**Hand-over note: cube-shaped coding robot car**

I visited a brand that sells learning toys online. It wants a small cube-shaped robot car that children of seven and over program at home. It should look like a friendly head, in yellow and white. Volume is 20,000 a year. It will sell at about 60 US dollars, so we need to build it for 18 or less.

**What it does**
- Follows a black line 20 mm wide, avoids obstacles, hears a clap, plays notes, shows simple faces, and obeys an infrared remote and a phone.
- Drives at 0.3 m/s or more and turns on the spot.
- Runs for half an hour on a charge with everything on.

**What it must fit**
- Their lessons are written for the Arduino Uno and load over a USB type B lead. Charging is by micro-USB lead from any phone charger.
- Four of their plug-in modules at once, on RJ11 (6P4C) plugs.
- Toy bricks on top: 8 mm pitch, studs 4.8 across and 1.8 high.
- Snap pins in the sides: hole 4.9 across and 6.3 deep, then room 6.2 across and 1.8 deep for the pin's lip.

**Limits**
- At most 120 mm in any direction and 300 g, to stay in the cheap parcel class.
- Carries 100 g of bricks on top without tipping.
- Takes a hand pressing bricks on with 100 N, and a 50 N thumb or knock on whatever stands proudest of the face. Crushed faces are their main return on the last toy.
- Survives a 0.7 m fall from a table.
- Indoor use. EN 71 and IEC 62115 apply; no child may reach a battery without a tool.

Our shop has die casting, sheet metal, plastic and rubber moulding, turning, printing, a tool room and a board line, with catalogue suppliers for motors, sensors, cells and fasteners.

# The design

## What the child does to it

Heights are from the floor; "ahead" is toward the face.

- **Driving.** With bricks the robot weighs up to about 0.347 kg. A full reversal from 0.36 m/s in 0.5 s is 1.4 m/s², or 0.5 N. With 0.2 N of rolling drag (assumed), each of two 34 mm wheels needs 0.7 × 17 / 2 ≈ 6 mN·m.
- **Pressing bricks on.** 100 N goes through the roof into the wheels and the caster.
- **A thumb on the face.** 50 N must reach the body without resting on solder joints.

## Wheels, energy and body

| Choice | Option | Verdict |
|---|---|---|
| Drive | Two driven wheels, ball caster | Chosen: turns on the spot with two motors |
| | Four driven wheels | Rail current 4 × 0.2 + 0.3 = 1.1 A. At 5.1 V that draws about 1.95 A from a 3.3 V cell; it allows 1.5 A |
| | One motor, steered axle | Cannot turn on the spot |
| Energy | One 14500 lithium cell, 21 g | Chosen |
| | Four AA cells, about 92 g | 247 + 71 = 318 g, over the limit |
| Body | Deep shell on a low base | Chosen: roof and face are unbroken |
| | Two halves split upright | The seam crosses the roof or runs down the face |

The axle lies 18.5 behind the middle and the caster 28.5 ahead of it, so the wheelbase is 47. The body is 86 square, with its roof at 94. The flat of the roof is about 68 wide; nine studs need 68.8, so it gets 8 × 8.

The seam is at 28. The USB-B socket and module jacks span that height, so their openings are shared between base and shell, and the finished board drops straight in.

## Motors that should only turn the wheels

Each wheel has an N20 gearmotor, 50:1, 200 rpm at 5 V. That gives π × 0.034 × 200 / 60 = 0.36 m/s. It gives about 12 mN·m lasting and 25 at the 0.2 A current limit, against the 6 needed.

The wheel pushes on to the motor's D shaft. When a hand presses on the middle of the roof with 100 N, the axle takes 100 × 28.5 / 47 = 61 N, or 30 N a wheel. That acts 6.3 mm outside the bush: 190 N·mm. It is more than such gearmotors are rated for. The mounting is stiff: a cradle, a saddle with two screws, and the base's wall 0.15 above the gearbox's nose. That does not spare the shaft, so each wheel must get its own axle and bearing in the base, sized for a hand over one wheel, with the gearmotor only turning it. The added width and price have to be worked out.

At the current limit the motors could accelerate the loaded robot at 2 × 0.025 / 0.017 / 0.347 = 8.5 m/s². I estimate its centre of mass at 58 up and 20 ahead of the axle, so the caster lifts at about 9.81 × 20 / 58 = 3.4. The firmware must therefore ramp every speed change over 0.5 s. A lesson that the child loads replaces that firmware, so the base also has a hollow foot round the well of each case screw, outside the studs and 1 clear of the floor, to catch a tipping robot.

Stopped dead from 0.36 m/s, the robot could lift its centre of mass by 0.36² / (2 × 9.81) = 0.0066 m, or 6.6 mm, and the motors' push adds less than 1 while it rocks. Going over the front feet takes √(36.7² + 57²) − 58 = 9.8 mm, and over the rear ones more. The feet cost ground clearance; their height is to be tested.

## Pin sockets that a deep shell cannot hold

The shell's core draws out downward, and sleeves on the inside of its walls would lock it. Plain holes in a 2.5 wall would neither hold a pin nor keep it off the wiring. So a separate frame lies against each side wall and carries twelve blind sockets. The same frames tie the roof to the base: two screws each into roof bosses, and two feet on the base's screw wells. The ears cover the holes that locate the frames.

## A face that takes a thumb

The ultrasonic ranger's two cans are the eyes, 4 to 5 mm proud. Ranger, display and microphone board share one bracket screwed to the roof. Hung from there alone, it would swing back under a push. Two wings therefore reach behind the face to the side frames' front edges, 0.2 away. Of 50 N at height 65, the wings at 52.2 take 50 × 18 / 30.8 = 29 N and the roof lugs the rest.

The display shines through a patch of wall thinned to 0.95, so the face has no window to crack or lose.

## Power, sensors and leads

- Full load is 0.7 A at 5.1 V. With 87% conversion from 3.3 V, that is about 1.25 A from the cell.
- A step-up converter holds the motor rail steady as the cell runs down. The USB-B lead feeds only the logic, so the slide switch always stops the wheels.
- The cell is sleeved, with protection circuit, thermistor and keyed plug. It lies in a closed box above the board.
- Two line sensors stand 31 apart, astride the 20 mm line.
- One twelve-wire loom joins head and base. Its slack loop lets the head lie beside the base while it is plugged in. No cable crosses a moving joint.

## Pieces and how they are made

At 20,000 a year moulds pay, and they form the bosses, hooks and sockets at no extra work. ABS takes knocks and colours well.

| Piece | Material, process | What the process asks |
|---|---|---|
| Base, shell | ABS, injection moulded | 1° draft; slides for side openings |
| Two side frames | ABS, injection moulded | Lip pockets open at the edge for slides |
| Ears, ear faces | ABS, injection moulded | Openings over the hooks' barbs, hidden by the faces |
| Wheel hubs | ABS, injection moulded | Parting on the ridge, under the tyre |
| Tyres | Natural rubber, compression moulded | A ridge groove shallow enough to strip |
| Saddles, cell holder and cover, bracket | ABS, injection moulded | Drafted ribs; a slide for the bracket's lugs |
| Main and microphone boards | FR4, etched and soldered | Sockets and sensors placed before assembly |

Gearmotors, caster, cell, ranger, display, sockets and sensors are bought. There are 32 tapping screws in three sizes, one length each.

## Building and opening it

Caster, motors and saddles go into the base, then the board, cell holder, cell and cover. The head is built separately: ears and lamp, face bracket, then the side frames, which rise inside and move out into the walls. The loom is plugged in, the head closed and four screws driven up from below, through the base's feet. The wheels go on last.

To change the cell: four case screws, the loom's plug, two cover screws, the cell's plug.

## Against the brief

| Target | Verdict |
|---|---|
| 120 mm any way | Met: 105 wide, 90 long, 96 high; the wheels' bearings may add 15 to the width at most |
| 300 g | Met: 247 g, estimated, which leaves 53 for the wheels' bearings |
| Friendly head, yellow and white | Met: eyes, ears and a lit face; yellow shell on a white base |
| 0.3 m/s, turn on the spot | Met: about 0.34 m/s, as rolling drag takes 0.2 × 17 / 2 = 1.7 of the motor's 41 mN·m at stall |
| Half an hour | Met in normal driving: even with both motors at their current limit, a new cell holds 0.7 Ah / 1.25 A = 34 min, though the 1.1 A resettable fuse may trip if that load lasts, so a larger fuse or a lower motor limit must be chosen; an aged cell gives less |
| 100 g without tipping | Met, for the estimated centre of mass: the firmware's ramp keeps the caster down; once a lesson replaces it, the robot can rock 6° on to its front feet, and further if it is stopped dead, but the feet keep it from going over. Their height is to be tested |
| 20 mm line | To be tested: sensors sit 9.4 above the floor, beyond their best distance |
| Obstacles, claps, notes, faces, remote, phone | Ranger, microphone, display and infrared receiver are fitted; the buzzer and radio are meant for the main board but aren't in the model yet, and must be placed on it; the display's brightness through the wall is to be tested |
| Bricks, pins, USB-B, micro-USB, four modules | Sizes and sockets met: studs 4.8 across and 1.8 high at 8 pitch; pin holes 4.9 across and 6.3 deep, then 6.2 by 1.8 for the lip; one USB-B, one micro-USB and four RJ11 sockets. The four modules share 125 mA; whether that feeds them all at once isn't shown, and the brand must tell us what each draws |
| Uno lessons | To be tested: the main board is to carry an ATmega328P at 16 MHz with USB bridge |
| 100 N press | Missed on rating: 30 N a shaft exceeds the gearmotors', and a hand nearer the wheels gives more; a press on the front edge of the studs also tips the robot. Short presses to be tested once both are cured |
| 50 N on the eyes | To be tested |
| 0.7 m fall | To be tested |
| Battery behind a tool | Met: six screws |
| EN 71, IEC 62115 | To be tested |
| 18 dollars | Not costed. Served by two plain gearmotors without encoders, a bought caster and one cell; the wheels' bearings add to it |

Other trade-offs: the infrared receiver looks backward, between the jacks, so the remote works best from behind. Speed is open loop, so straight runs depend on how well the motors match. The two rear rows of studs lie behind the axle, and the front corners lie outside the lines from caster to wheels, so pressing bricks on there rocks the robot by up to 3° on to its feet. A press on the front edge of the front row still tips it unless a hand steadies it: the robot leans 6° before the front feet touch, which carries that edge to 30.4 + 9.9 = 40.3 ahead of the middle, past the feet at 38.2. Feet only 0.7 clear would hold it, at 30.4 + 6.9 = 37.3, but would catch more easily on mats.

## Overloaded shafts and a tipping front row

The model that follows doesn't have the wheels' own bearings. They and the trial of the feet's height hold up its release: until both are settled, a hand pressing bricks on can spoil a gearbox or tip the robot forward.

design.py (build123d, millimetres) builds the pieces and their assembly, and ends with product, the parts list, where each made piece names the folder of its shop programs. Its other words: bodies: what moves as one, the first standing still; joins: how the copies of a body hold; joints: a tree, each at 0 in the pose drawn; holds_by: the pair that keeps a setting, or hand, or load; stops: copies that meet at the end of a range; couples: gears, screws, belts and cables; rolls: how it runs on the floor; cables: drawn only; order: each copy with the way it comes from, and how far; show: about six seconds of the product at work; slack: loose by nature, but captive; along: threaded on before the wire is fixed; carries: the load of its use; yearly: how many are made in a year; spec: the ratings, loads, sizes and flows of such a product; drives: what moves each axis; tools: tool points with their payload; unit: two parts of one bought reducer or screw. Part 1 of 2:

FILE: design.py
"""The face looks along -y."""

import functools
import math

from build123d import *


# Body
BODY, CORNER = 86, 11  # square and corner radius at the seam
UNDERSIDE, SEAM, ROOF = 11, 28, 94
ROOF_BLEND, BOTTOM_BLEND = 8, 5
DRAFT, FINE_DRAFT, SHUT_OFF = 1, 0.5, 3  # walls; bosses and ribs; edges along which the two halves of a mould shut
WALL, SIDE_WALL, RIB, RIB_ROOT = 2, 2.5, 1.2, 0.6
SKIRT, LIP_PLAY, LIP_HIGH = 0.95, 0.1, 1.5  # lip joint
WAVE_START, WAVE_DIP, WAVE_MIDDLE, WAVE_BLEND = 22.7, (17.4, 3.1), 1.5, 7
HALF, FLOOR, CEILING = BODY / 2, UNDERSIDE + WALL, ROOF - WALL
LEAN, FINE_LEAN, SHUT_OFF_LEAN = (math.tan(math.radians(angle)) for angle in (DRAFT, FINE_DRAFT, SHUT_OFF))
LEAD_IN, PLUG_GRIP = 0.3, 0.04  # chamfers, and the interference of a plug in its socket

# Faces that take building bricks (LEGO stud and Technic pin sizes)
PITCH, STUDS, STUD_D, STUD_HIGH = 8, 8, 4.8, 1.8
PIN_HOLE_D, PIN_HOLE_Z, PIN_ROWS_APART, PIN_COLUMN_Y = 4.9, 58, 40, 24
PIN_BORE, LIP_ROOM = 6.3, (6.2, 1.8)  # a Technic pin's lip snaps out behind the bore, into a blind pocket (across, deep)

# Side frames, which carry the pin sockets and take the case screws
FRAME_THICK, FRAME_EDGE, SLEEVE_D = 1.6, 4.4, 7.1  # the edge stands this far beyond the middles of the sockets
FRAME_PILOT_D, FRAME_PILOT_PLAY, FRAME_WAY_IN = 8, 0.05, 2.5  # the pilot enters the side wall under the ear
FRAME_HALF, FRAME_Z = PIN_COLUMN_Y + FRAME_EDGE, [PIN_HOLE_Z + s * (PIN_ROWS_APART / 2 + FRAME_EDGE) for s in (-1, 1)]
FRAME_SCREW_X, FRAME_SCREW_Y, FRAME_LUG, FRAME_GUSSET = 30.4, 22, (8, 2, 2.8), 4.5  # lug: wide, thick, its reach past the screw
FOOT_Z, FOOT_ARM_TOP = (30, 37), 42

# Face
EYE_X, EYE_Z, EYE_D, EYE_LONG, EYE_FRONT, EYE_PLAY = 13, 65, 16, 12, -47, 0.15
MIC_Z, MIC_HOLE_D, MIC_D = 79.5, 3, 9.7  # a microphone behind the forehead's hole
DISPLAY, DISPLAY_Z, DISPLAY_DEEP = 20, 38.5, 6.5  # it shines through the wall
LAMP_D, LAMP_COLLAR = 3, 2.5  # the roof lamp's dome ends under the roof's face, so that bricks seat over it

# Ears
EAR_Y, EAR_Z, EAR_D, EAR_HIGH, EAR_RING_HIGH, EAR_BLEND = -3, 56, 26.5, 4.3, 3.6, 2.3
EAR_FACE_D, EAR_FACE_THICK, EAR_COLLAR_D = 20.2, 1.1, 21.8
EAR_BAR, EAR_BAR_R, EAR_HOLE_D, EAR_HOLE_PITCH = (2.1, 10.3), 5.8, 0.9, 3.4
EAR_ROOM_R, EAR_ROOM_HIGH = 11.6, 1.9
HOOK_R, HOOK_THICK, HOOK_WIDE, HOOK_BARB, HOOK_NOSE = 7.9, 1, 4.5, 0.45, 1.5
HOOK_CATCH = -SIDE_WALL - 0.15
HOOK_TIP, HOOK_BLADE = HOOK_CATCH - HOOK_NOSE, 1.1  # the blade of steel that forms a barb is this thick at its end
EAR_PLAY, EAR_RECESS = 0.1, EAR_HIGH - EAR_FACE_THICK
PEG_R, PEG_D, PEG_HEAD = 4.6, 1.2, (2.2, 0.6)  # heat-staked pegs behind an ear's face
PEG_LONG = EAR_RECESS - EAR_ROOM_HIGH

# Wheels and N20 gearmotors
WHEEL_D, WHEEL_WIDE, OVER_WHEELS, AXLE_Y, WHEEL_TURN = 34, 6.5, 105, 18.5, -27
HUB_D, HUB_WINDOW_R, SPOKE, HUB_BOSS, HUB_EDGE = 28.4, 11, 3.4, (6, 2.6), 0.4
HUB_GRIP, CRUSH_RIB = 0.03, (0.6, 0.1)  # the bore's interference, and the ribs in it that the shaft crushes (across, high)
HUB_SLIT = 1  # wide enough for a blade of steel
RIDGE, RIDGE_GAP, TYRE_STRETCH = (1.6, 0.7), 3, 0.9  # the ridge keeps the tyre on, and three gaps in it key the tyre
TREAD_RIBS, TREAD_GROOVE, TYRE_SHOULDER = 80, (0.55, 0.3), 1.4
AXLE_Z = WHEEL_D / 2
MOTOR_WIDE, MOTOR_HIGH, GEARBOX_LONG, CAN_LONG, MOTOR_LONG = 12, 10, 9, 15, 26
SHAFT_D, SHAFT_FLAT, SHAFT_LONG, RATIO = 3, 2.5, 9.3, 50
PLATE, MID_PLATE = 0.8, 5.9  # gearbox plates; the middle one ends this far behind the face
MOTOR_FACE_X, MOTOR_PLAY, TAB_X = 42.3, 0.15, 3.5
MOTOR_BED, MOTOR_TOP = AXLE_Z - MOTOR_HIGH / 2, AXLE_Z + MOTOR_HIGH / 2
TROUGH_X, CRADLE_X, CRADLE_TOP, CHEEK_THICK, SILL_X, SILL_TOP = (4, 38.5), 41.2, AXLE_Z - 0.2, 1.5, 38, AXLE_Z - 1
GEAR_GUARD_X = MOTOR_FACE_X - 0.3  # the floor runs on under the open gears as far as the faceplate
SADDLE_X, SADDLE_THICK, SADDLE_SCREW_X, SADDLE_SCREW_Y = (19.5, 40.3), 2.2, 24, 8.5
TIE_TOP, FRONT_TIE_Y, REAR_TIE_LONG, REAR_TIE_ANGLE = 20, AXLE_Y - 9.6, 10, 18  # ribs that carry the wheels' load on from the saddles' posts
SADDLE_DRAW = 0.15  # the saddle's posts end this far under it, so that its screws draw it tight on the motor

# Caster, a bought unit
CASTER_Y, BALL_D, BALL_PLAY, CUP_D, CUP_BOTTOM, CUP_MOUTH_D = -28.5, 12, 0.25, 16, 1.8, 10.2
LUG_X, LUG_D, LUG_BOTTOM, CUP_SLOT, CUP_SLOT_Z = 8.5, 5.2, 5.5, 2.4, 6.8
SMALL_BALL_D, SMALL_BALL_Z = 3, 10
SMALL_BALL_R = math.sqrt(((BALL_D + SMALL_BALL_D) / 2) ** 2 - (SMALL_BALL_Z - BALL_D / 2) ** 2)
CUP_TOP, CASTER_TOP, CASTER_SEAT_THICK = SMALL_BALL_Z + SMALL_BALL_D / 2, FLOOR, 1.5

# Tapping screws for boards, for mouldings and for the case, one length of each: diameter, length, pilot hole, clearance hole, boss
SMALL_SCREW, SCREW, CASE_SCREW = (1.7, 6, 1.4, 2, 3.8), (2.2, 8, 1.8, 2.4, 4.5), (2.6, 10, 2.15, 2.9, 5.4)
TOWER_XY, TOWER_TOP, TOWER_D, WELL_D, TOWER_SOCKET = 33.5, SEAM, 8.8, 6, 1
TOWER_SEAT = TOWER_TOP - TOWER_SOCKET
WELL_TOP = TOWER_SEAT - WALL
CORNER_FOOT_D, CORNER_FOOT_Z = 9.4, 1  # hollow feet round the wells, just clear of the floor, catch a tipping robot

# Main board
PCB, BOARD_Z, BOARD_HALF = 1.6, 17, 40
BOARD_TOP = BOARD_Z + PCB
BOARD_SIDE = [(28, -BOARD_HALF), (28, -28.3), (BOARD_HALF, -28.3), (BOARD_HALF, 7.2), (14.5, 7.2), (14.5, 29.5), (28.6, 29.5), (28.6, BOARD_HALF)]
BOARD_CORNER, BOARD_TONGUE = 1, (1.1, 9.8)  # the tongue carries the charging socket out to the wall
BOARD_OUTLINE = BOARD_SIDE + [(-x, y) for x, y in reversed(BOARD_SIDE)]
BOARD_SCREWS = [(s * x, y) for x, y in ((23.5, -35.5), (9.5, 26.8)) for s in (-1, 1)]
USB_Y, USB_FACE_X, USB_SIZE, USB_PINS_BACK = -19.7, -41.6, (16.5, 12, 10.9), 14
USB_WINDOW = USB_SIZE[1] + 0.4
MICRO_Y, MICRO_FACE_X, MICRO_NOSE, MICRO_WINDOW, MICRO_WINDOW_Z = -21.7, 41.7, 3.4, (10, 4.6), 19.2
CHARGE_LAMP_Y, CHARGE_LAMP_X, CHARGE_LAMP_HIGH = (-12.7, -7.7), 35.2, 1.9
LAMP_CHANNEL = (4.4, LAMP_D + 0.5)  # each charge lamp slides down a channel that cuts right through the base's lip (along the lamp, across it)
JACK_SIZE, JACK_PITCH, JACK_FACE_Y, JACK_PINS_BACK = (12.4, 13, 13), 12.8, 42.7, 10
JACK_WINDOW, JACK_WINDOW_CORNER = 26.7, 0.4  # for a pair of jacks: its width at the seam and the radius of its corners
JACK_PAIR_X, JACK_RIB_Y = 15.8, 35.4  # a pair of jacks stands on each side of the infrared receiver; a rib runs between their pins and pegs
RECEIVER_SIZE, RECEIVER_STAND, RECEIVER_LENS_D, RECEIVER_LENS_HIGH = (5, 3, 7), 2.5, 4, 7
LINE_X, LINE_Y, LINE_SIZE, LINE_LENS, LINE_STAND = 15.5, -30, (10.2, 5.8, 7), 1.2, 0.6
SWITCH_Y, SWITCH_SIZE, SWITCH_TRAVEL, SWITCH_KNOB = -2, (8.6, 4.3, 3.7), 2, 4
PH_PITCH, PH_HIGH, PLUG_TOP = 2, 6, 8  # JST PH sockets and plugs

# Pins of the soldered units: x, y, drill
USB_PINS = [(x, y, 0.92) for x in (-1, 1) for y in (-1.25, 1.25)] + [(3.71, y, 2.33) for y in (-6.02, 6.02)]
JACK_PINS = [((k - 1.5) * 1.02, 1.27 if k % 2 else -1.27, 0.9) for k in range(4)] + [(x, 4.5, 2.4) for x in (-4, 4)]
LINE_PINS = [(x, y, 1) for x in (-2.75, 2.75) for y in (-1.27, 1.27)] + [(0, y, 2.5) for y in (-1.9, 1.9)]
SWITCH_PINS = [(x, 0, 0.8) for x in (-2, 0, 2)] + [(x, 0, 1.5) for x in (-4.1, 4.1)]
LAMP_PINS = [(x, 0, 0.9) for x in (-1.27, 1.27)]
MIC_PINS = [(x, 0, 0.8) for x in (-1.27, 1.27)]
RECEIVER_PINS = [(x, 0, 0.8) for x in (2.54, 0, -2.54)]
PH_PINS = {n: [((k - (n - 1) / 2) * PH_PITCH, 0, 0.75) for k in range(n)] for n in (2, 3, 4, 12)}

# Places on the main board: x, y, angle
USB_AT = (USB_FACE_X + USB_PINS_BACK, USB_Y, 180)
MICRO_AT = (MICRO_FACE_X - MICRO_NOSE, MICRO_Y, 90)
CHARGE_LAMPS_AT = [(CHARGE_LAMP_X, y, 90) for y in CHARGE_LAMP_Y]
LINE_AT = [(s * LINE_X, LINE_Y, 90) for s in (-1, 1)]
JACKS_AT = [(i * JACK_PAIR_X + j * JACK_PITCH / 2, JACK_FACE_Y - JACK_PINS_BACK, 0) for i in (-1, 1) for j in (-1, 1)]
RECEIVER_AT = (0, 38.6, 0)
SWITCH_AT = (0, SWITCH_Y, 0)
MOTOR_SOCKETS_AT = [(s * 8.5, AXLE_Y, 90) for s in (-1, 1)]
CELL_SOCKET_AT = (36, 2, 90)
BUZZER_AT, GRILLE, GRILLE_PITCH = (24.2, -21, 0), (8, 1.4), 2.8  # it hangs under the board, over three slots in the floor
FACE_SOCKET_AT = (-2, -14.5, 0)  # one plug for display, ranger and microphone

# Cell (size 14500, in a sleeve with its protection circuit and lead), its holder and cover
CELL_D, CELL_LONG, CELL_PLAY, CELL_LEAD_D = 14.5, 52.5, 0.55, 1.1
HOLDER_Y, HOLDER_Z, HOLDER_WALL, HOLDER_SCREW_X, HOLDER_WELL_D, HOLDER_SADDLE_X = -2, 25, 1.5, 15, 4.8, 23
HOLDER_SIZE = [size + 2 * (CELL_PLAY + HOLDER_WALL) for size in (CELL_LONG, CELL_D)]
HOLDER_CORNER, HOLDER_BLEND = 2.5, 1.5 * HOLDER_WALL  # outer radii of the upright corners and of floor and ceiling; inside they are one wall less
HOLDER_LEG_X, HOLDER_LEG_Y, HOLDER_LEG_D, LEAD_NOTCH = 26.3, 7.8, 2.2, (5, 2.5)
CELL_Z = HOLDER_Z + HOLDER_WALL + CELL_D / 2  # holder and cover meet here
PAD_SIZE, PAD_SQUEEZE = (30, 8, 2), 0.6
COVER_CEILING = CELL_Z + CELL_D / 2 + PAD_SIZE[2] - PAD_SQUEEZE
COVER_SCREW_X, COVER_SCREW_Y, COVER_LUG_D, COVER_PILOT = 21, 11.8, 7, 1

# Loom from the main board to the face
LOOM_D, LOOM_BEND, LOOM_X, LOOM_START_Z, LOOM_BACK, LOOM_END_Y = 5, 15.5, 8, 40, 16, 2

# Face bracket and what it carries
MODULE_BACK = EYE_FRONT + EYE_LONG + PCB  # y of the backs of the three boards
BRACKET_THICK, BRACKET_STAND, BRACKET_HALF, BRACKET_Z = 1.8, 3, 25.5, (29, 84)
BRACKET_BACK = MODULE_BACK + BRACKET_STAND + BRACKET_THICK
BRACKET_SCREW_X, BRACKET_SCREW_Y, BRACKET_LUG = 21, -24, (7, 2, 8.5)
BRACKET_RAMP = (1.5, 0.6)  # the plate passes this far under the roof's bosses, and the lugs ride on to them
BRACKET_RIB_X, BRACKET_RIB_HIGH, WING_Z, WING_HALF, WING_HIGH, WING_RIB = 24.1, 5, 52.2, 38.5, 12, (1.6, 7.5)
RANGER_SIZE, RANGER_HOLES = (45, 20), [(x, z) for x in (-20.5, 20.5) for z in (-8.2, 8.2)]
DISPLAY_SIZE, DISPLAY_HOLES = (32, 22), [(x, 6) for x in (-13, 13)]
MIC_BOARD, MIC_BOARD_UP, MIC_HOLES = (34, 13.6), 2.7, [(x, -0.7) for x in (-13.8, 13.8)]
DISPLAY_SOCKET_AT, RANGER_SOCKET_AT = (-9, -5.5, 0), (0, -6.5, 0)
MIC_SOCKET_AT, LAMP_SOCKET_AT = (7.5, 6.2, 0), (-4.5, 6.2, 0)
MODULE_SCREWS = [(x, z0 + z) for z0, holes in ((EYE_Z, RANGER_HOLES), (DISPLAY_Z, DISPLAY_HOLES), (MIC_Z, MIC_HOLES)) for x, z in holes]

UP = (Align.CENTER, Align.CENTER, Align.MIN)
DOWN = (Align.CENTER, Align.CENTER, Align.MAX)
SIDES = (-1, 1)  # the robot's right, its left
PIN_STEPS = [(k - 1.5) * PITCH for k in range(4)]
PIN_ROWS = [(0, PIN_HOLE_Z + s * PIN_ROWS_APART / 2, 90 - s * 90) for s in SIDES] + [(PIN_COLUMN_Y, PIN_HOLE_Z, -90)]  # y, z, angle
PIN_HOLES = [(y, z + step) if angle % 180 else (y + step, z) for y, z, angle in PIN_ROWS for step in PIN_STEPS]
TOWERS = [(i * TOWER_XY, j * TOWER_XY) for i in SIDES for j in SIDES]
SADDLE_SCREWS = [(i * SADDLE_SCREW_X, AXLE_Y + j * SADDLE_SCREW_Y) for i in SIDES for j in SIDES]
HOLDER_SCREWS = [(s * HOLDER_SCREW_X, HOLDER_Y) for s in SIDES]
HOLDER_LEGS = [(i * HOLDER_LEG_X, HOLDER_Y + j * HOLDER_LEG_Y) for i in SIDES for j in SIDES]
COVER_SCREWS = [(s * COVER_SCREW_X, HOLDER_Y - s * COVER_SCREW_Y) for s in SIDES]
FRAME_SCREWS = [(i * FRAME_SCREW_X, j * FRAME_SCREW_Y) for i in SIDES for j in SIDES]
BRACKET_SCREWS = [(s * BRACKET_SCREW_X, BRACKET_SCREW_Y) for s in SIDES]
CASTER_SCREWS = [(s * LUG_X, CASTER_Y) for s in SIDES]


def level(z, way=1):
    """A level plane that looks up (1) or down (-1)."""
    return Plane((0, 0, z), x_dir=(1, 0, 0), z_dir=(0, 0, way))


def wall_at(z):
    """How far the shell's sloping walls stand from its middle."""
    return HALF - (z - SEAM) * LEAN


def ear_plane(side):
    """The sloping side wall at the middle of an ear."""
    return Plane((side * wall_at(EAR_Z), EAR_Y, EAR_Z), x_dir=(0, side, 0), z_dir=(side, 0, LEAN))


def posts(places, d, root, tip, mode=Mode.ADD):
    """Drafted round posts, d across at the tip."""
    wide = d / 2 + abs(tip - root) * FINE_LEAN
    with Locations(*[(x, y, min(root, tip)) for x, y in places]):
        Cone(*((wide, d / 2) if tip > root else (d / 2, wide)), abs(tip - root), align=UP, mode=mode)


def bores(places, d, mouth, end):
    """Upright holes with a lead-in, d across at the mouth; those deeper than 3 are drafted."""
    deep = abs(end - mouth)
    with Locations(*[Location((x, y, mouth), (0 if end > mouth else 180, 0, 0)) for x, y in places]):
        if deep > 3:
            Cone(d / 2, d / 2 - deep * FINE_LEAN, deep, align=UP, mode=Mode.SUBTRACT)
        else:
            Cylinder(d / 2, deep, align=UP, mode=Mode.SUBTRACT)
        Cone(d / 2 + LEAD_IN, d / 2 - 0.1, LEAD_IN + 0.1, align=UP, mode=Mode.SUBTRACT)


def block(x, y, wide, deep, root, tip, draft=FINE_DRAFT):
    """A drafted rib or notch, wide by deep at its tip."""
    more = 2 * abs(tip - root) * math.tan(math.radians(draft))
    with BuildPart() as part:
        with BuildSketch(Plane((x, y, root), x_dir=(1, 0, 0), z_dir=(0, 0, tip - root))):
            Rectangle(wide + more, deep + more)
        extrude(amount=abs(tip - root), taper=draft)
    return part.part


def rooted(ribs, root, way):
    """Ribs that rise (1) or hang (-1) from a level wall at root, with a fillet round their feet."""
    with BuildPart() as part:
        with Locations(level(root, way)):
            wall = Box(4 * BODY, 4 * BODY, WALL, align=DOWN)
        add(ribs)
        foot = part.faces().filter_by(Axis.Z).sort_by(Axis.Z, reverse=way < 0)[1]
        fillet([edge for wire in foot.inner_wires() for edge in wire.edges()], RIB_ROOT)
        add(wall, mode=Mode.SUBTRACT)
    return part.part


@functools.cache
def hull(start, end, inset=0, blend=0, narrower=0):
    """The body's rounded square, drafted from the seam toward end, where its edge is blended."""
    way = 1 if end > start else -1
    grow = (SEAM - start) * way * LEAN - inset
    with BuildPart() as part:
        with BuildSketch(level(start, way)):
            RectangleRounded(BODY + 2 * (grow - narrower), BODY + 2 * grow, CORNER + grow)
        extrude(amount=abs(end - start), taper=DRAFT)
        if blend:
            fillet(part.edges().group_by(Axis.Z)[-1 if way > 0 else 0], blend)
    return part.part


@functools.cache
def under_seam(lift=0, reach=BODY):
    """All that lies under the seam, which is level but for the wave in front."""
    z, (dip_x, dip) = SEAM + lift, WAVE_DIP
    with BuildPart() as part:
        with Locations((0, 0, z)):
            Box(2 * reach, 2 * reach, reach, align=DOWN)
        with BuildSketch(Plane.XZ.offset(HALF - CORNER / 2)) as wave:
            with BuildLine():
                Polyline((-dip_x, z - dip), (-WAVE_START, z), (-HALF, z), (-HALF, z + 5), (HALF, z + 5), (HALF, z), (WAVE_START, z), (dip_x, z - dip))
                ThreePointArc((dip_x, z - dip), (0, z - WAVE_MIDDLE), (-dip_x, z - dip))
            make_face()
            fillet(wave.vertices().filter_by(lambda v: abs(v.X) < HALF - 1), WAVE_BLEND)
        extrude(amount=reach, mode=Mode.SUBTRACT)
    return part.part


def port_notches(way):
    """Openings for the USB-B socket and the RJ11 jacks, cut from the seam up into the shell (1) or down into the base (-1).
    Their edges lean as shut-offs, but for the USB-B opening in the base, which a slide forms."""
    ends = [BOARD_TOP + high + 0.2 if way > 0 else BOARD_TOP - 0.2 for high in (USB_SIZE[2], JACK_SIZE[2])]
    root = SEAM - way * 4
    with BuildPart() as jacks:
        add([block(s * JACK_PAIR_X, HALF, JACK_WINDOW - 2 * abs(ends[1] - SEAM) * SHUT_OFF_LEAN, 12, root, ends[1], SHUT_OFF) for s in SIDES])
        fillet(jacks.edges().filter_by(Axis.Y).group_by(Axis.Z)[-1 if way > 0 else 0], JACK_WINDOW_CORNER)
    return [block(-HALF, USB_Y, 12, USB_WINDOW, root, ends[0], SHUT_OFF if way > 0 else FINE_DRAFT), *jacks.solids()]


@functools.cache
def shell_room():
    """The inside of the shell, with the rebate for the lip and the thin patch that the display shines through."""
    with BuildPart() as patch:
        add(under_seam(LIP_HIGH + LIP_PLAY))
        add(block(0, -HALF, DISPLAY + 1.5, 10, SEAM - 5, DISPLAY_Z + DISPLAY / 2 + 1))
        add(hull(SEAM - 5, EYE_Z, SKIRT), mode=Mode.INTERSECT)
    with BuildPart() as room:
        add(hull(SEAM - 5, CEILING, WALL, ROOF_BLEND - WALL, SIDE_WALL - WALL))
        add(patch.part)
        add(port_notches(1))
    return room.part


def base_hollow():
    """What lies within the base's walls and floor."""
    return hull(SEAM + 4, FLOOR, WALL, BOTTOM_BLEND - WALL)


@functools.cache
def base_room():
    """The inside of the base, with the motors' troughs, the infrared receiver's window and the channels that the charging socket and its lamps slide down."""
    with BuildPart() as room:
        add(base_hollow())
        with Locations(*[(s * sum(TROUGH_X) / 2, AXLE_Y, MOTOR_BED) for s in SIDES]):
            Box(TROUGH_X[1] - TROUGH_X[0], MOTOR_WIDE + 2 * MOTOR_PLAY, 3, align=UP)
        add(port_notches(-1))
        add(block(MICRO_FACE_X - 2, MICRO_Y, 4.3, MICRO_WINDOW[0] + 1.2, SEAM + 4, BOARD_Z - 0.5))
        add([block(MICRO_FACE_X - 2, y, *LAMP_CHANNEL, SEAM + 4, BOARD_TOP - 0.2) for y in CHARGE_LAMP_Y])
        add(block(0, HALF, JACK_PAIR_X, 12, SEAM + 4, BOARD_TOP + RECEIVER_LENS_HIGH - RECEIVER_LENS_D / 2 - 0.4, SHUT_OFF))
    return room.part


def corner_ribs(root, tip):
    """Ribs that tie the well of each case screw to its two walls."""
    near, far = TOWER_XY + WELL_D / 2 + 1, HALF
    middle, long = (near + far) / 2, far - near
    return [rib for i in SIDES for j in SIDES for rib in (block(i * middle, j * TOWER_XY, long, RIB, root, tip), block(i * TOWER_XY, j * middle, RIB, long, root, tip))]


@functools.cache
def make_shell():
    with BuildPart() as shell:
        add(hull(SEAM - 4, ROOF, 0, ROOF_BLEND))
        add([shell_room(), under_seam()], mode=Mode.SUBTRACT)
        # Brick studs
        with BuildSketch(level(ROOF)):
            with GridLocations(PITCH, PITCH, STUDS, STUDS):
                Circle(STUD_D / 2)
        extrude(amount=STUD_HIGH)
        # Technic pin holes: a row above and below each ear, a column behind it
        with BuildSketch(Plane.YZ):
            with Locations(*PIN_HOLES):
                Circle(PIN_HOLE_D / 2)
            # Seats for the side frames' pilots and windows for the ears' hooks
            with Locations((EAR_Y, EAR_Z)):
                Circle(FRAME_PILOT_D / 2)
                with PolarLocations(HOOK_R + 0.08, 3, 90):
                    Rectangle(HOOK_THICK + HOOK_BARB + 0.3, HOOK_WIDE + 0.3, align=(Align.MAX, Align.CENTER))
        extrude(amount=BODY, both=True, mode=Mode.SUBTRACT)
        with Locations(*[Location((s * (wall_at(z) + 0.1), y, z), (0, -s * 90, 0)) for s in SIDES for y, z in PIN_HOLES]):
            Cone(PIN_HOLE_D / 2 + LEAD_IN + 0.1, PIN_HOLE_D / 2 - 0.1, LEAD_IN + 0.2, align=UP, mode=Mode.SUBTRACT)
        # Eyes and microphone hole
        with BuildSketch(Plane.XZ):
            with Locations(*[(s * EYE_X, EYE_Z) for s in SIDES]):
                Circle(EYE_D / 2 + EYE_PLAY)
            with Locations((0, MIC_Z)):
                Circle(MIC_HOLE_D / 2)
        extrude(amount=BODY, mode=Mode.SUBTRACT)
        # Bosses for the side frames and the face bracket
        posts(FRAME_SCREWS, SCREW[4], CEILING, FRAME_Z[1])
        bores(FRAME_SCREWS, SCREW[2], FRAME_Z[1], CEILING)
        posts(BRACKET_SCREWS, SCREW[4], CEILING, BRACKET_Z[1])
        bores(BRACKET_SCREWS, SCREW[2], BRACKET_Z[1], CEILING)
        # Seat of the roof lamp
        posts([(0, 0)], LAMP_D + 2.4, CEILING, CEILING - LAMP_COLLAR)
        bores([(0, 0)], LAMP_D + 0.1, CEILING - LAMP_COLLAR, ROOF)
    return shell.part


def behind_wall(near, far):
    """All that lies between two depths behind the outside of the left wall."""
    with BuildPart() as layer:
        with BuildSketch(Plane.XZ):
            Polygon(*[(wall_at(z) - depth, z) for depth, z in ((near, 0), (near, ROOF), (far, ROOF), (far, 0))], align=None)
        extrude(amount=BODY, both=True)
    return layer.part


def row_plane(y, z, angle):
    """Where the bores of a row of pin sockets end: x runs along the row, y toward the frame's edge, z outward."""
    lean = LEAN if angle % 180 else 0
    return Plane((wall_at(z) - PIN_BORE, y, z), x_dir=(0, 1, 0), z_dir=(1, 0, lean)).location * Rot(0, 0, angle)


def lip_pockets(row):
    """The four pockets of a row in which the pins' lips snap out; they open at the frame's edge."""
    wide, deep = LIP_ROOM
    with BuildPart() as pockets:
        with Locations(row_plane(*row) * Rot(-90, 0, 0)):
            add([block(step, deep / 2, wide, deep - 0.05, FRAME_EDGE + 1, -wide / 2) for step in PIN_STEPS])
    return pockets.part


def pin_bores():
    """The bores of the twelve pin sockets in the left frame, each with a lead-in."""
    long = PIN_BORE - SIDE_WALL + 0.3
    with BuildPart() as pins:
        with Locations(*[Location((wall_at(z) - SIDE_WALL + 0.1, y, z), (0, -90, 0)) for y, z in PIN_HOLES]):
            Cone(PIN_HOLE_D / 2 + 0.03, PIN_HOLE_D / 2 - 0.01, long, align=UP)
            Cone(PIN_HOLE_D / 2 + LEAD_IN + 0.1, PIN_HOLE_D / 2 - 0.1, LEAD_IN + 0.2, align=UP)
    return pins.part


@functools.cache
def make_left_frame():
    """Lies against the inside of the side wall, and makes each hole there a blind Technic socket."""
    low, high = FRAME_Z
    foot_r, arm = CASE_SCREW[4] / 2, TOWER_XY + CASE_SCREW[4] / 2
    lug_wide, lug_thick, lug_past = FRAME_LUG
    feet, screws = TOWERS[2:], FRAME_SCREWS[2:]
    root, tip = wall_at(high) - PIN_BORE + 0.3, FRAME_SCREW_X - lug_past
    start = Plane.YZ.offset(wall_at(high) - PIN_BORE - 0.1)
    with BuildPart() as sleeves:
        with BuildSketch(start):
            with Locations(*PIN_HOLES):
                Circle(SLEEVE_D / 2)
        extrude(amount=PIN_BORE, taper=DRAFT)
        add(behind_wall(SIDE_WALL, PIN_BORE), mode=Mode.INTERSECT)
    with BuildPart() as gussets:
        with BuildSketch(Plane.XZ):
            Polygon((tip + 1, high - lug_thick / 2), (root, high - lug_thick - FRAME_GUSSET), (root, high - lug_thick / 2), align=None)
        extrude(amount=FRAME_HALF, both=True)
        blades = [Plane.YZ * block(y + s * (lug_wide - RIB - 0.4) / 2, high, RIB - 0.1, 4 * FRAME_GUSSET, root, tip) for _, y in screws for s in SIDES]
        add(Part() + blades, mode=Mode.INTERSECT)
    with BuildPart() as foot_bosses:
        with BuildSketch(level(FOOT_Z[0])):
            with Locations(*feet):
                Circle(foot_r)
                Rectangle(wall_at(FOOT_Z[0]) - PIN_BORE + 0.3 - TOWER_XY, 2 * foot_r, align=(Align.MIN, Align.CENTER))
        extrude(amount=FOOT_Z[1] - FOOT_Z[0])
        split(bisect_by=Plane((TOWER_XY, 0, FOOT_Z[1] - 0.2), z_dir=(-LEAN, 0, 1)), keep=Keep.BOTTOM)
    with BuildPart() as frame:
        with BuildSketch(start) as outline:
            ankle = TOWER_XY - CASE_SCREW[4]
            rim = [(ankle + FOOT_Z[0] - low, low), (ankle, FOOT_Z[0]), (arm, FOOT_Z[0]), (arm, FOOT_Z[1]), (FRAME_HALF, FOOT_ARM_TOP), (FRAME_HALF, high)]
            Polygon(*rim, *[(-y, z) for y, z in reversed(rim)], align=None)
            chamfer(outline.vertices().group_by(Axis.Y)[-1], 1)
        extrude(amount=2 * FRAME_THICK, taper=DRAFT)
        add(behind_wall(PIN_BORE - FRAME_THICK, PIN_BORE), mode=Mode.INTERSECT)
        # Pin sockets: sleeves on the wall's side, lip pockets and blind ends behind
        add(sleeves.part)
        with Locations(*[row_plane(*row) for row in PIN_ROWS]):
            add(block(0, 0, 2 * (PIN_STEPS[-1] + FRAME_EDGE), 2 * FRAME_EDGE - 0.25, 0.2, -LIP_ROOM[1] - RIB, 2 * DRAFT))
        add([pin_bores(), *map(lip_pockets, PIN_ROWS)], mode=Mode.SUBTRACT)
        # Hollow pilot
        pilot_r, pilot_long = FRAME_PILOT_D / 2 - FRAME_PILOT_PLAY, PIN_BORE - 0.3
        with Locations(Location((wall_at(EAR_Z) - PIN_BORE + 0.1, EAR_Y, EAR_Z), (0, 90, 0))):
            Cone(pilot_r + 0.05, pilot_r - 0.02, pilot_long - 0.1, align=UP)
            with Locations((0, 0, -0.2)):
                Cone(pilot_r - RIB, pilot_r - RIB - 0.1, pilot_long - RIB, align=UP, mode=Mode.SUBTRACT)
        chamfer(frame.edges().sort_by(Axis.X)[-1], 0.5)
        # Lugs under the roof's bosses, each between two gussets
        with Locations(Plane.YZ):
            add([block(y, high - lug_thick / 2, lug_wide, lug_thick - 0.15, root, tip) for _, y in screws])
        add(gussets.part)
        with Locations(*[(x, y, high) for x, y in screws]):
            Cylinder(SCREW[3] / 2, lug_thick, align=DOWN, mode=Mode.SUBTRACT)
        # Feet, which stand in the sockets of the base's wells
        add(foot_bosses.part)
        posts(feet, CASE_SCREW[4] - 0.1, FOOT_Z[0], TOWER_SEAT)
        bores(feet, CASE_SCREW[2], TOWER_SEAT, FOOT_Z[1])
    return frame.part


@functools.cache
def make_right_frame():
    with BuildPart() as frame:
        add(make_left_frame())
        mirror(about=Plane.YZ, mode=Mode.REPLACE)
    return frame.part


def caster_outline(more=0):
    """The caster cup with its two lugs, seen from above."""
    with BuildSketch() as outline:
        Circle(CUP_D / 2 + more)
        SlotCenterToCenter(2 * LUG_X, LUG_D + 2 * more)
    return outline.sketch


@functools.cache
def make_base():
    with BuildPart() as lip:
        add(hull(SEAM - 5, SEAM + 3, SKIRT + LIP_PLAY))
        add(under_seam(LIP_HIGH), mode=Mode.INTERSECT)
    with BuildPart() as ribs:
        add(corner_ribs(UNDERSIDE, TOWER_SEAT))
        # Ties from each saddle's front post to the wall, and from its rear post to the well of the case screw
        start = SADDLE_SCREW_X + RIB
        add([block(s * (start + HALF) / 2, FRONT_TIE_Y, HALF - start, RIB, UNDERSIDE, TIE_TOP) for s in SIDES])
        with Locations(*[Location((s * SADDLE_SCREW_X, AXLE_Y + SADDLE_SCREW_Y), 90 - s * (90 - REAR_TIE_ANGLE)) for s in SIDES]):
            add(block(RIB + REAR_TIE_LONG / 2, 0, REAR_TIE_LONG, RIB, UNDERSIDE, TIE_TOP))
        add(hull(SEAM, UNDERSIDE + 1, 1, BOTTOM_BLEND - 1), mode=Mode.INTERSECT)
    with BuildPart() as base:
        add(hull(SEAM + 1, UNDERSIDE, 0, BOTTOM_BLEND))
        add(under_seam(), mode=Mode.INTERSECT)
        add(lip.part)
        add(base_room(), mode=Mode.SUBTRACT)
        # Charging socket and its two lamps
        with BuildSketch(Plane.YZ.offset(HALF - 2 * WALL)):
            with Locations((MICRO_Y, MICRO_WINDOW_Z)):
                Rectangle(*MICRO_WINDOW)
            with Locations(*[(y, BOARD_TOP + CHARGE_LAMP_HIGH) for y in CHARGE_LAMP_Y]):
                Circle(LAMP_D / 2)
        extrude(amount=3 * WALL, mode=Mode.SUBTRACT)
        # Windows that carry the gearboxes' noses, and the floor under their gears
        with BuildSketch(level(UNDERSIDE)):
            with Locations(*[(s * (GEAR_GUARD_X + HALF - CORNER) / 2, AXLE_Y) for s in SIDES]):
                Rectangle(GEAR_GUARD_X - HALF + CORNER, MOTOR_WIDE + 2 * MOTOR_PLAY)
        extrude(amount=MOTOR_BED - UNDERSIDE)
        with Locations(*[(s * (TROUGH_X[1] + 3), AXLE_Y, MOTOR_BED) for s in SIDES]):
            Box(6, MOTOR_WIDE + 2 * MOTOR_PLAY, MOTOR_HIGH + MOTOR_PLAY, align=UP, mode=Mode.SUBTRACT)
        # Motor cradles, whose cheeks run across the floor as ribs, and the saddles' posts
        cheek = MOTOR_WIDE / 2 + MOTOR_PLAY + 0.1 + CHEEK_THICK / 2
        add([block(0, AXLE_Y + s * cheek, 2 * CRADLE_X, CHEEK_THICK, FLOOR, CRADLE_TOP) for s in SIDES])
        posts(SADDLE_SCREWS, 2 * SCREW[0], FLOOR, MOTOR_TOP - SADDLE_DRAW)
        bores(SADDLE_SCREWS, SCREW[2], MOTOR_TOP - SADDLE_DRAW, FLOOR)
        # Posts under the main board and the cell holder
        for places, screw in ((BOARD_SCREWS, SMALL_SCREW), (HOLDER_SCREWS, SCREW)):
            posts(places, screw[4], FLOOR, BOARD_Z)
            bores(places, screw[2], BOARD_Z, UNDERSIDE)
        posts(HOLDER_LEGS, WALL, FLOOR, BOARD_Z)
        # Ribs along the floor, which bridge the sockets' openings
        rib_end = AXLE_Y - cheek
        add([block(s * SILL_X, (rib_end - TOWER_XY) / 2, RIB, rib_end + TOWER_XY, FLOOR - 0.5, SILL_TOP) for s in SIDES])
        add(block(0, JACK_RIB_Y, 2 * (TOWER_XY - WALL), RIB, FLOOR, BOARD_Z))  # it also carries the board under the jacks
        # Wells of the case screws, with sockets for the side frames' feet
        posts(TOWERS, TOWER_D, FLOOR - 0.5, TOWER_TOP)
        add(ribs.part)
        posts(TOWERS, CORNER_FOOT_D, UNDERSIDE + 1, CORNER_FOOT_Z)
        posts(TOWERS, WELL_D, CORNER_FOOT_Z, WELL_TOP, Mode.SUBTRACT)
        bores(TOWERS, CASE_SCREW[4] + 0.4, TOWER_TOP, TOWER_SEAT)
        with Locations(*[(x, y, TOWER_SEAT) for x, y in TOWERS]):
            Cylinder(CASE_SCREW[3] / 2, WALL, align=DOWN, mode=Mode.SUBTRACT)
        # Raised seat of the caster
        with BuildSketch(level(FLOOR)):
            with Locations((0, CASTER_Y)):
                add(caster_outline(0.1 + CASTER_SEAT_THICK))
        extrude(amount=CASTER_SEAT_THICK)
        with BuildSketch(level(UNDERSIDE)):
            with Locations((0, CASTER_Y)):
                add(caster_outline(0.1))
        extrude(amount=CASTER_TOP - UNDERSIDE, mode=Mode.SUBTRACT)
        # Openings in the floor: caster screws, line sensors, power switch and buzzer
        with BuildSketch(level(UNDERSIDE)):
            with Locations(*CASTER_SCREWS):
                Circle(SCREW[3] / 2)
            with Locations(*[(x, y) for x, y, _ in LINE_AT]):
                RectangleRounded(LINE_SIZE[1] + 0.5, LINE_SIZE[0] + 0.5, 0.4)
            with Locations((0, SWITCH_Y)):
                RectangleRounded(SWITCH_SIZE[0] + 1, SWITCH_SIZE[1] + 1, 1)
            with Locations(BUZZER_AT[:2]):
                with GridLocations(0, GRILLE_PITCH, 1, 3):
                    SlotOverall(*GRILLE)
        extrude(amount=WALL + CASTER_SEAT_THICK, mode=Mode.SUBTRACT)
    return base.part


@functools.cache
def ear_room():
    """The hollow back of an ear."""
    with BuildPart() as room:
        Cone(EAR_ROOM_R, EAR_ROOM_R - 0.8, EAR_ROOM_HIGH, align=UP)
    return room.part


def hook_flanks():
    """The taper that a hook shares with the blade of steel over its barb; it has the hook's width at the ear's back."""
    return block(HOOK_R, 0, EAR_ROOM_R, HOOK_WIDE + 2 * HOOK_TIP * SHUT_OFF_LEAN, EAR_HIGH, HOOK_TIP, SHUT_OFF)


def hook_windows():
    """Room for the blades of steel that form the hooks' barbs; the ear's face covers them."""
    long, outer = EAR_HIGH - HOOK_CATCH, HOOK_R + HOOK_BLADE
    with BuildPart() as blade:
        with BuildSketch(Plane.XZ):
            Polygon((HOOK_R, HOOK_CATCH), (outer, HOOK_CATCH), (outer + long * SHUT_OFF_LEAN, EAR_HIGH), (HOOK_R - long * FINE_LEAN, EAR_HIGH), align=None)
        extrude(amount=HOOK_WIDE, both=True)
        add(hook_flanks(), mode=Mode.INTERSECT)
    with BuildPart() as windows:
        with PolarLocations(0, 3, 90):
            add(blade.part)
    return windows.part


@functools.cache
def make_ear():
    with BuildPart() as hook:
        with BuildSketch(Plane.XZ):
            inner = HOOK_R - HOOK_THICK
            Polygon((inner - 0.2, EAR_ROOM_HIGH), (inner, HOOK_TIP), (HOOK_R - 0.1, HOOK_TIP), (HOOK_R + HOOK_BARB, HOOK_CATCH - 0.3), (HOOK_R + HOOK_BARB, HOOK_CATCH), (HOOK_R, HOOK_CATCH), (HOOK_R, EAR_ROOM_HIGH), align=None)
        extrude(amount=HOOK_WIDE, both=True)
        add(hook_flanks(), mode=Mode.INTERSECT)
    with BuildPart() as ear:
        Cone(EAR_D / 2, EAR_D / 2 - 0.15, EAR_RING_HIGH, align=UP)
        fillet(ear.edges().sort_by(Axis.Z)[-1], EAR_BLEND - 0.15)
        Cylinder(EAR_COLLAR_D / 2, EAR_HIGH, align=UP)
        with Locations((0, 0, EAR_RECESS)):
            Cylinder(EAR_FACE_D / 2 + EAR_PLAY, EAR_FACE_THICK, align=UP, mode=Mode.SUBTRACT)
            with PolarLocations(EAR_BAR_R, 3, -90):
                Box(EAR_BAR[0] - 2 * EAR_PLAY, EAR_BAR[1] - 2 * EAR_PLAY, EAR_FACE_THICK - 0.3, align=UP)
        add(ear_room(), mode=Mode.SUBTRACT)
        with PolarLocations(0, 3, 90):
            add(hook.part)
        add(hook_windows(), mode=Mode.SUBTRACT)
        with BuildSketch():
            Circle(EAR_HOLE_D / 2 + 0.2)
            with PolarLocations(EAR_BAR_R, 3, -90):
                with GridLocations(0, EAR_HOLE_PITCH, 1, 3):
                    Circle(EAR_HOLE_D / 2)
            with PolarLocations(PEG_R, 3, 90):
                Circle(PEG_D / 2 + EAR_PLAY)
        extrude(amount=EAR_HIGH, mode=Mode.SUBTRACT)
    return ear.part


def ear_face_blank(peg_long):
    """An ear's face with three straight pegs on its back."""
    with BuildPart() as face:
        Cylinder(EAR_FACE_D / 2, EAR_FACE_THICK, align=UP)
        chamfer(face.edges().sort_by(Axis.Z)[0], LEAD_IN)
        with BuildSketch():
            Circle(0.5)
            with PolarLocations(EAR_BAR_R, 3, -90):
                Rectangle(*EAR_BAR)
        extrude(amount=EAR_FACE_THICK, mode=Mode.SUBTRACT)
        with PolarLocations(PEG_R, 3, 90):
            Cone(PEG_D / 2 - peg_long * FINE_LEAN, PEG_D / 2, peg_long, align=DOWN)
    return face.part


@functools.cache
def make_ear_face():
    with BuildPart() as face:
        add(ear_face_blank(PEG_LONG))
        with Locations((0, 0, -PEG_LONG)):
            with PolarLocations(PEG_R, 3, 90):
                Cylinder(PEG_HEAD[0] / 2, PEG_HEAD[1], align=DOWN)
    return face.part


def d_outline(less=0):
    """The section of an N20 output shaft: 3 mm, 2.5 over its flat."""
    with BuildSketch() as outline:
        Circle((SHAFT_D - less) / 2)
        with Locations((0, SHAFT_D / 2 - SHAFT_FLAT + less / 2)):
            Rectangle(SHAFT_D, SHAFT_D, align=(Align.CENTER, Align.MAX), mode=Mode.SUBTRACT)
    return outline.sketch


def ridge(seat_d, more=0):
    """The ridge round a hub, in three lengths; with more, the tyre's groove for it."""
    with BuildPart() as ring:
        with BuildSketch(Plane.XZ):
            with Locations((seat_d / 2 + RIDGE[1], 0)):
                Trapezoid(RIDGE[0] + 0.8 + more, RIDGE[1] + 0.9, 70, rotation=-90, align=(Align.CENTER, Align.MAX))
        revolve(axis=Axis.Z)
        with PolarLocations(HUB_D / 2, 3, 90):
            Box(2 * RIDGE_GAP, RIDGE_GAP - more, WHEEL_WIDE, mode=Mode.SUBTRACT)
    return ring.part

@functools.cache
def make_wheel_hub():
    inner, outer = -WHEEL_WIDE / 2, WHEEL_WIDE / 2
    end = inner - HUB_BOSS[1]
    with BuildSketch(level(inner)) as windows:
        Circle(HUB_WINDOW_R + 0.1)
        with PolarLocations(0, 3, 30):
            Rectangle(HUB_D, SPOKE - 0.2, align=(Align.MIN, Align.CENTER), mode=Mode.SUBTRACT)
        fillet(windows.vertices().filter_by(lambda v: math.hypot(v.X, v.Y) < SPOKE), 8)
        fillet(windows.vertices().filter_by(lambda v: math.hypot(v.X, v.Y) > HUB_WINDOW_R), 2)
    with BuildPart() as hub:
        Cylinder(HUB_D / 2, WHEEL_WIDE)
        extrude(windows.sketch, WHEEL_WIDE, taper=DRAFT, mode=Mode.SUBTRACT)
        fillet(hub.edges().group_by(Axis.Z)[-1], HUB_EDGE)
        add(ridge(HUB_D))
        posts([(0, 0)], HUB_BOSS[0], inner, end)
        # Pockets that even the wall where the spokes meet the rim
        posts([(p.position.X, p.position.Y) for p in PolarLocations(HUB_WINDOW_R + 0.1, 3, 30)], 2, inner, outer - WALL, Mode.SUBTRACT)
        # Slit D bore for the N20 shaft, with a crush rib under each spoke
        with BuildSketch(level(end)):
            add(d_outline(HUB_GRIP))
            rib_r = CRUSH_RIB[0] / 2
            with PolarLocations(SHAFT_D / 2 - CRUSH_RIB[1] + rib_r, 2, 30, 240):
                Circle(rib_r, mode=Mode.SUBTRACT)
            with Locations((0, SHAFT_D / 2 - SHAFT_FLAT + CRUSH_RIB[1] - rib_r)):
                Circle(rib_r, mode=Mode.SUBTRACT)
            Rectangle(HUB_SLIT, SPOKE + 1, align=(Align.CENTER, Align.MIN))
        extrude(amount=outer - end, mode=Mode.SUBTRACT)
        with Locations((0, 0, end)):
            Cone(SHAFT_D / 2 + LEAD_IN, SHAFT_FLAT - SHAFT_D / 2, SHAFT_D - SHAFT_FLAT + LEAD_IN, align=UP, mode=Mode.SUBTRACT)
    return hub.part


@functools.cache
def make_tyre():
    # Drawn as moulded; stretched on its hub it grows by 0.7 across
    bore, half = (HUB_D - TYRE_STRETCH) / 2, WHEEL_WIDE / 2 - 0.2
    with BuildPart() as tyre:
        with BuildSketch(Plane.XZ) as section:
            with Locations((bore, 0)):
                Rectangle(WHEEL_D / 2 - bore, 2 * half, align=(Align.MIN, Align.CENTER))
            fillet(section.vertices().group_by(Axis.X)[-1], TYRE_SHOULDER)
        revolve(axis=Axis.Z)
        add(ridge(2 * bore, 0.1), mode=Mode.SUBTRACT)
        with BuildSketch():
            with PolarLocations(WHEEL_D / 2, TREAD_RIBS, 180 / TREAD_RIBS - WHEEL_TURN):
                Rectangle(2 * TREAD_GROOVE[1], TREAD_GROOVE[0])
        extrude(amount=half, both=True, mode=Mode.SUBTRACT)
    return tyre.part


@functools.cache
def make_motor_saddle():
    """Its origin lies on the motor's top, between the screws; +x points to the wheel."""
    start, end = (x - SADDLE_SCREW_X for x in SADDLE_X)
    face, cheek = MOTOR_FACE_X - SADDLE_SCREW_X, MOTOR_WIDE / 2 + MOTOR_PLAY + RIB / 2 + 0.05
    with BuildPart() as saddle:
        with BuildSketch():
            with Locations(((start + end) / 2, 0)):
                RectangleRounded(end - start, 2 * cheek + RIB + 0.4, 1)
            SlotCenterToCenter(2 * SADDLE_SCREW_Y, SCREW[4] + 0.1, rotation=90)
            with Locations(*[(0, s * SADDLE_SCREW_Y) for s in SIDES]):
                Circle(SCREW[3] / 2, mode=Mode.SUBTRACT)
        extrude(amount=SADDLE_THICK)
        # Skirts over the open gears, and the key between the gearbox's middle and rear plates
        add([block((4 + end - 1) / 2, s * cheek, end - 5, RIB, 0, CRADLE_TOP + 0.5 - MOTOR_TOP) for s in SIDES])
        gap = GEARBOX_LONG - PLATE - MID_PLATE
        add(block(face - MID_PLATE - gap / 2, 0, gap - 0.3, 2 * cheek, 0, -0.8, 5))
    return saddle.part


def cell_box(end, inset=0):
    """Half of the box round the cell, drafted from the cell's axis toward end, where its edge is blended."""
    with BuildPart() as box:
        with BuildSketch(level(CELL_Z, end - CELL_Z)):
            with Locations((0, HOLDER_Y if end > CELL_Z else -HOLDER_Y)):
                RectangleRounded(*[size - 2 * inset for size in HOLDER_SIZE], HOLDER_CORNER - inset)
        extrude(amount=abs(end - CELL_Z), taper=DRAFT)
        fillet(box.edges().group_by(Axis.Z)[-1 if end > CELL_Z else 0], HOLDER_BLEND - inset)
    return box.part


@functools.cache
def holder_room():
    """The inside of the cell holder, with the wells of its screws and the notch for the cell's lead."""
    with BuildPart() as room:
        add(cell_box(HOLDER_Z + HOLDER_WALL, HOLDER_WALL))
        posts(HOLDER_SCREWS, HOLDER_WELL_D, CELL_Z, BOARD_TOP + HOLDER_WALL)
        add(block(HOLDER_SIZE[0] / 2, HOLDER_Y, 4 * HOLDER_WALL, LEAD_NOTCH[0], CELL_Z, CELL_Z - LEAD_NOTCH[1], 3 * DRAFT))
    return room.part


@functools.cache
def make_cell_holder():
    """Stands on the main board on two wells and four legs, each over a post of the base."""
    floor = HOLDER_Z + HOLDER_WALL
    with BuildPart() as saddles:
        add([block(s * HOLDER_SADDLE_X, HOLDER_Y, RIB, HOLDER_SIZE[1] - HOLDER_WALL, floor, CELL_Z - CELL_D / 4) for s in SIDES])
        with Locations((0, HOLDER_Y, CELL_Z)):
            Cylinder(CELL_D / 2 + 0.02, CELL_LONG, rotation=(0, 90, 0), mode=Mode.SUBTRACT)
    with BuildPart() as holder:
        add(cell_box(HOLDER_Z))
        posts(HOLDER_SCREWS, HOLDER_WELL_D + 2 * RIB, HOLDER_Z, BOARD_TOP)
        posts(HOLDER_LEGS, HOLDER_LEG_D, HOLDER_Z + HOLDER_BLEND, BOARD_TOP)
        # Bosses for the cover's screws; their tips locate the cover
        with BuildSketch(level(CELL_Z, -1)):
            for x, y in COVER_SCREWS:
                with Locations((x, -(y + HOLDER_Y) / 2)):
                    SlotCenterToCenter(COVER_SCREW_Y, SCREW[4] + 0.2, rotation=90)
        extrude(amount=CELL_Z - floor, taper=FINE_DRAFT)
        posts(COVER_SCREWS, SCREW[4], CELL_Z, CELL_Z + COVER_PILOT)
        add(holder_room(), mode=Mode.SUBTRACT)
        add(saddles.part)
        bores(COVER_SCREWS, SCREW[2], CELL_Z + COVER_PILOT, floor)
        bores(HOLDER_SCREWS, SCREW[3], BOARD_TOP + HOLDER_WALL, BOARD_TOP)
    return holder.part


@functools.cache
def make_cell_cover():
    """Shuts the cell in on all sides, and presses it down through a foam pad."""
    lug_top = CELL_Z + COVER_PILOT + WALL
    with BuildPart() as cover:
        add(cell_box(COVER_CEILING + HOLDER_WALL))
        with BuildSketch(level(CELL_Z)):
            for x, y in COVER_SCREWS:
                with Locations((x, (y + HOLDER_Y) / 2)):
                    SlotCenterToCenter(COVER_SCREW_Y, COVER_LUG_D, rotation=90)
        extrude(amount=lug_top - CELL_Z, taper=FINE_DRAFT)
        add(cell_box(COVER_CEILING, HOLDER_WALL), mode=Mode.SUBTRACT)
        bores(COVER_SCREWS, SCREW[4] + 0.2, CELL_Z, CELL_Z + COVER_PILOT)
        with Locations(*[(x, y, lug_top) for x, y in COVER_SCREWS]):
            Cylinder(SCREW[3] / 2, WALL, align=DOWN, mode=Mode.SUBTRACT)
    return cover.part


@functools.cache
def make_face_bracket():
    """Drawn lying on its back: x across, y up the robot, z toward the face."""
    low, high = BRACKET_Z
    lug_y, (ramp_long, ramp_high) = high - BRACKET_LUG[1] / 2, BRACKET_RAMP
    with BuildPart() as wing_rib:
        with BuildSketch(Plane.XZ.offset(-WING_Z)):
            with Locations((0, BRACKET_THICK)):
                Trapezoid(2 * WING_HALF, WING_RIB[1], 35, align=(Align.CENTER, Align.MIN))
        extrude(amount=WING_HIGH / 2, both=True)
        add(rooted(block(0, WING_Z, BODY, WING_RIB[0], BRACKET_THICK, BRACKET_THICK + WING_RIB[1]), BRACKET_THICK, 1), mode=Mode.INTERSECT)
    with BuildPart() as bracket:
        with BuildSketch() as plate:
            with Locations((0, low)):
                Rectangle(2 * BRACKET_HALF, high - ramp_high - low, align=(Align.CENTER, Align.MIN))
            with Locations((0, MIC_Z + 2)):
                Rectangle(MIC_BOARD[0] - 1, 10, align=(Align.CENTER, Align.MIN), mode=Mode.SUBTRACT)
            fillet(plate.vertices().group_by(Axis.Y)[0], 4)
            # Wings, which lie on the front edges of the side frames and take a knock on the eyes
            with Locations((0, WING_Z)):
                RectangleRounded(2 * WING_HALF, WING_HIGH, 1)
            # Windows for the plugs, and one that saves plastic
            with Locations((RANGER_SOCKET_AT[0], EYE_Z + RANGER_SOCKET_AT[1]), (DISPLAY_SOCKET_AT[0], DISPLAY_Z + DISPLAY_SOCKET_AT[1] + 1)):
                RectangleRounded(12.5, 8, 1.5, mode=Mode.SUBTRACT)
            with Locations((0, EYE_Z + 5.5)):
                RectangleRounded(26, 9, 2, mode=Mode.SUBTRACT)
        extrude(amount=BRACKET_THICK)
        posts(MODULE_SCREWS, SMALL_SCREW[4], BRACKET_THICK, BRACKET_THICK + BRACKET_STAND)
        bores(MODULE_SCREWS, SMALL_SCREW[2], BRACKET_THICK + BRACKET_STAND, 0)
        # Stiffening ribs, and the lugs that are screwed to the roof
        ribs = [block(s * BRACKET_RIB_X, (low + 4 + lug_y) / 2, RIB, lug_y - low - 4, 0, -BRACKET_RIB_HIGH) for s in SIDES]
        lugs = [block(s * BRACKET_SCREW_X, lug_y, BRACKET_LUG[0], BRACKET_LUG[1] - 0.15, 0, -BRACKET_LUG[2]) for s in SIDES]
        add([rooted(ribs, 0, -1), rooted(lugs, 0, -1)])
        with Locations(*[(x, lug_y, BRACKET_BACK - y) for x, y in BRACKET_SCREWS]):
            Cylinder(SCREW[3] / 2, 2 * BRACKET_LUG[1], rotation=(90, 0, 0), mode=Mode.SUBTRACT)
        with BuildSketch(Plane.YZ):
            Polygon((high - ramp_high, 0), (high + 2 * ramp_high, -3 * ramp_long), (high + 2 * ramp_high, 0), align=None)
        extrude(amount=BRACKET_HALF, both=True, mode=Mode.SUBTRACT)
        add(wing_rib.part)
    return bracket.part


def spot(at, z=0, under=False):
    """A part's place on top of a board, or hanging under it."""
    return Pos(at[0], at[1], z) * Rot(0, 0, at[2]) * Rot(180 if under else 0, 0, 0)


def drill(places, pins):
    """Sketches the holes for the pins of soldered units."""
    for x, y, d in pins:
        with Locations(*[spot(at) * Pos(x, y) for at in places]):
            Circle(d / 2, mode=Mode.SUBTRACT)


@functools.cache
def make_main_board():
    with BuildPart() as board:
        with BuildSketch() as outline:
            Polygon(*BOARD_OUTLINE, align=None)
            fillet(outline.vertices(), BOARD_CORNER)
            with Locations((BOARD_HALF, MICRO_Y)):
                RectangleRounded(2 * BOARD_TONGUE[0], BOARD_TONGUE[1], 0.5)
            fillet(outline.vertices().filter_by(lambda v: abs(v.X - BOARD_HALF) < 0.01 and abs(abs(v.Y - MICRO_Y) - BOARD_TONGUE[1] / 2) < 0.01), 0.5)
            drill([(x, y, 0) for x, y in BOARD_SCREWS], [(0, 0, SMALL_SCREW[3])])
            drill([(x, y, 0) for x, y in HOLDER_SCREWS], [(0, 0, SCREW[3])])
            drill([USB_AT], USB_PINS)
            drill(JACKS_AT, JACK_PINS)
            drill(LINE_AT, LINE_PINS)
            drill([SWITCH_AT], SWITCH_PINS)
            drill(CHARGE_LAMPS_AT, LAMP_PINS)
            drill([RECEIVER_AT], RECEIVER_PINS)
            drill(MOTOR_SOCKETS_AT, PH_PINS[2])
            drill([CELL_SOCKET_AT], PH_PINS[3])
            drill([FACE_SOCKET_AT], PH_PINS[12])
        extrude(amount=PCB)
    return board.part


@functools.cache
def make_microphone_board():
    """Its origin lies under the microphone. Its top, with the amplifier and sockets, faces the robot's back; +y is down."""
    with BuildPart() as board:
        with BuildSketch():
            with Locations((0, -MIC_BOARD_UP)):
                RectangleRounded(*MIC_BOARD, BOARD_CORNER)
            drill([(x, -z, 0) for x, z in MIC_HOLES], [(0, 0, SMALL_SCREW[3])])
            drill([(0, 0, 0)], MIC_PINS)
            drill([flipped(MIC_SOCKET_AT)], PH_PINS[4])
            drill([flipped(LAMP_SOCKET_AT)], PH_PINS[2])
        extrude(amount=PCB)
    return board.part


def flipped(at):
    """A place given as across and up, in the coordinates of a board that faces the robot's back."""
    return (at[0], -at[1], at[2])


# Bought units


def legs(pins, long=PCB + 1):
    """The pins of a soldered unit, which stands on z = 0."""
    for x, y, d in pins:
        with Locations((x, y, 0)):
            Cylinder(d / 2 - 0.12, long, align=DOWN)


def can_outline(less=0):
    with BuildSketch() as outline:
        Circle(MOTOR_WIDE / 2 - less)
        Rectangle(MOTOR_WIDE, MOTOR_HIGH - 2 * less, mode=Mode.INTERSECT)
    return outline.sketch


GEAR_PINS = [(2.9, 1), (-2.9, -1)]


def make_gearbox_frame():
    """The parts of an N20 gearmotor share one origin: the middle of the faceplate, with the shaft along +z."""
    with BuildPart() as frame:
        with BuildSketch(*[level(-z) for z in (PLATE, MID_PLATE, GEARBOX_LONG)]):
            RectangleRounded(MOTOR_WIDE, MOTOR_HIGH, 0.6)
        extrude(amount=PLATE)
        with Locations((4.2, -2.9), (-4.2, 2.9)):
            Cylinder(1, GEARBOX_LONG, align=DOWN)
        Cylinder(1.95, 0.6, align=UP)
        with Locations((0, 0, 1)):
            Cylinder(SHAFT_D / 2 + 0.02, PLATE + 1, align=DOWN, mode=Mode.SUBTRACT)
        Cylinder(0.77, MID_PLATE, align=DOWN, mode=Mode.SUBTRACT)
        with Locations((0, 0, -GEARBOX_LONG)):
            Cylinder(1.3, PLATE, align=UP, mode=Mode.SUBTRACT)
        with Locations((4.5, 0), (-4.5, 0)):
            Cylinder(0.8, PLATE, align=DOWN, mode=Mode.SUBTRACT)
    return frame.part


def make_gearbox_gears():
    with BuildPart() as gears:
        for (x, y), discs in zip(GEAR_PINS, ([(2.2, 4.3, 0.7), (0.8, 1.2, 3.1)], [(2.2, 3.3, 0.7), (0.8, 2.6, 2.3)])):
            with Locations((x, y, -PLATE)):
                Cylinder(0.4, MID_PLATE - 2 * PLATE, align=DOWN)
            for r, behind, long in discs:
                with Locations((x, y, -behind)):
                    Cylinder(r, long, align=DOWN)
        for x, y in GEAR_PINS:
            with Locations((x, y, -MID_PLATE)):
                Cylinder(0.4, GEARBOX_LONG - PLATE - MID_PLATE, align=DOWN)
            with Locations((x, y, -MID_PLATE - 1)):
                Cylinder(2, 0.8, align=DOWN)
    return gears.part


def make_gearbox():
    with BuildPart() as gearbox:
        add([make_gearbox_frame(), make_gearbox_gears()])
    return gearbox.part
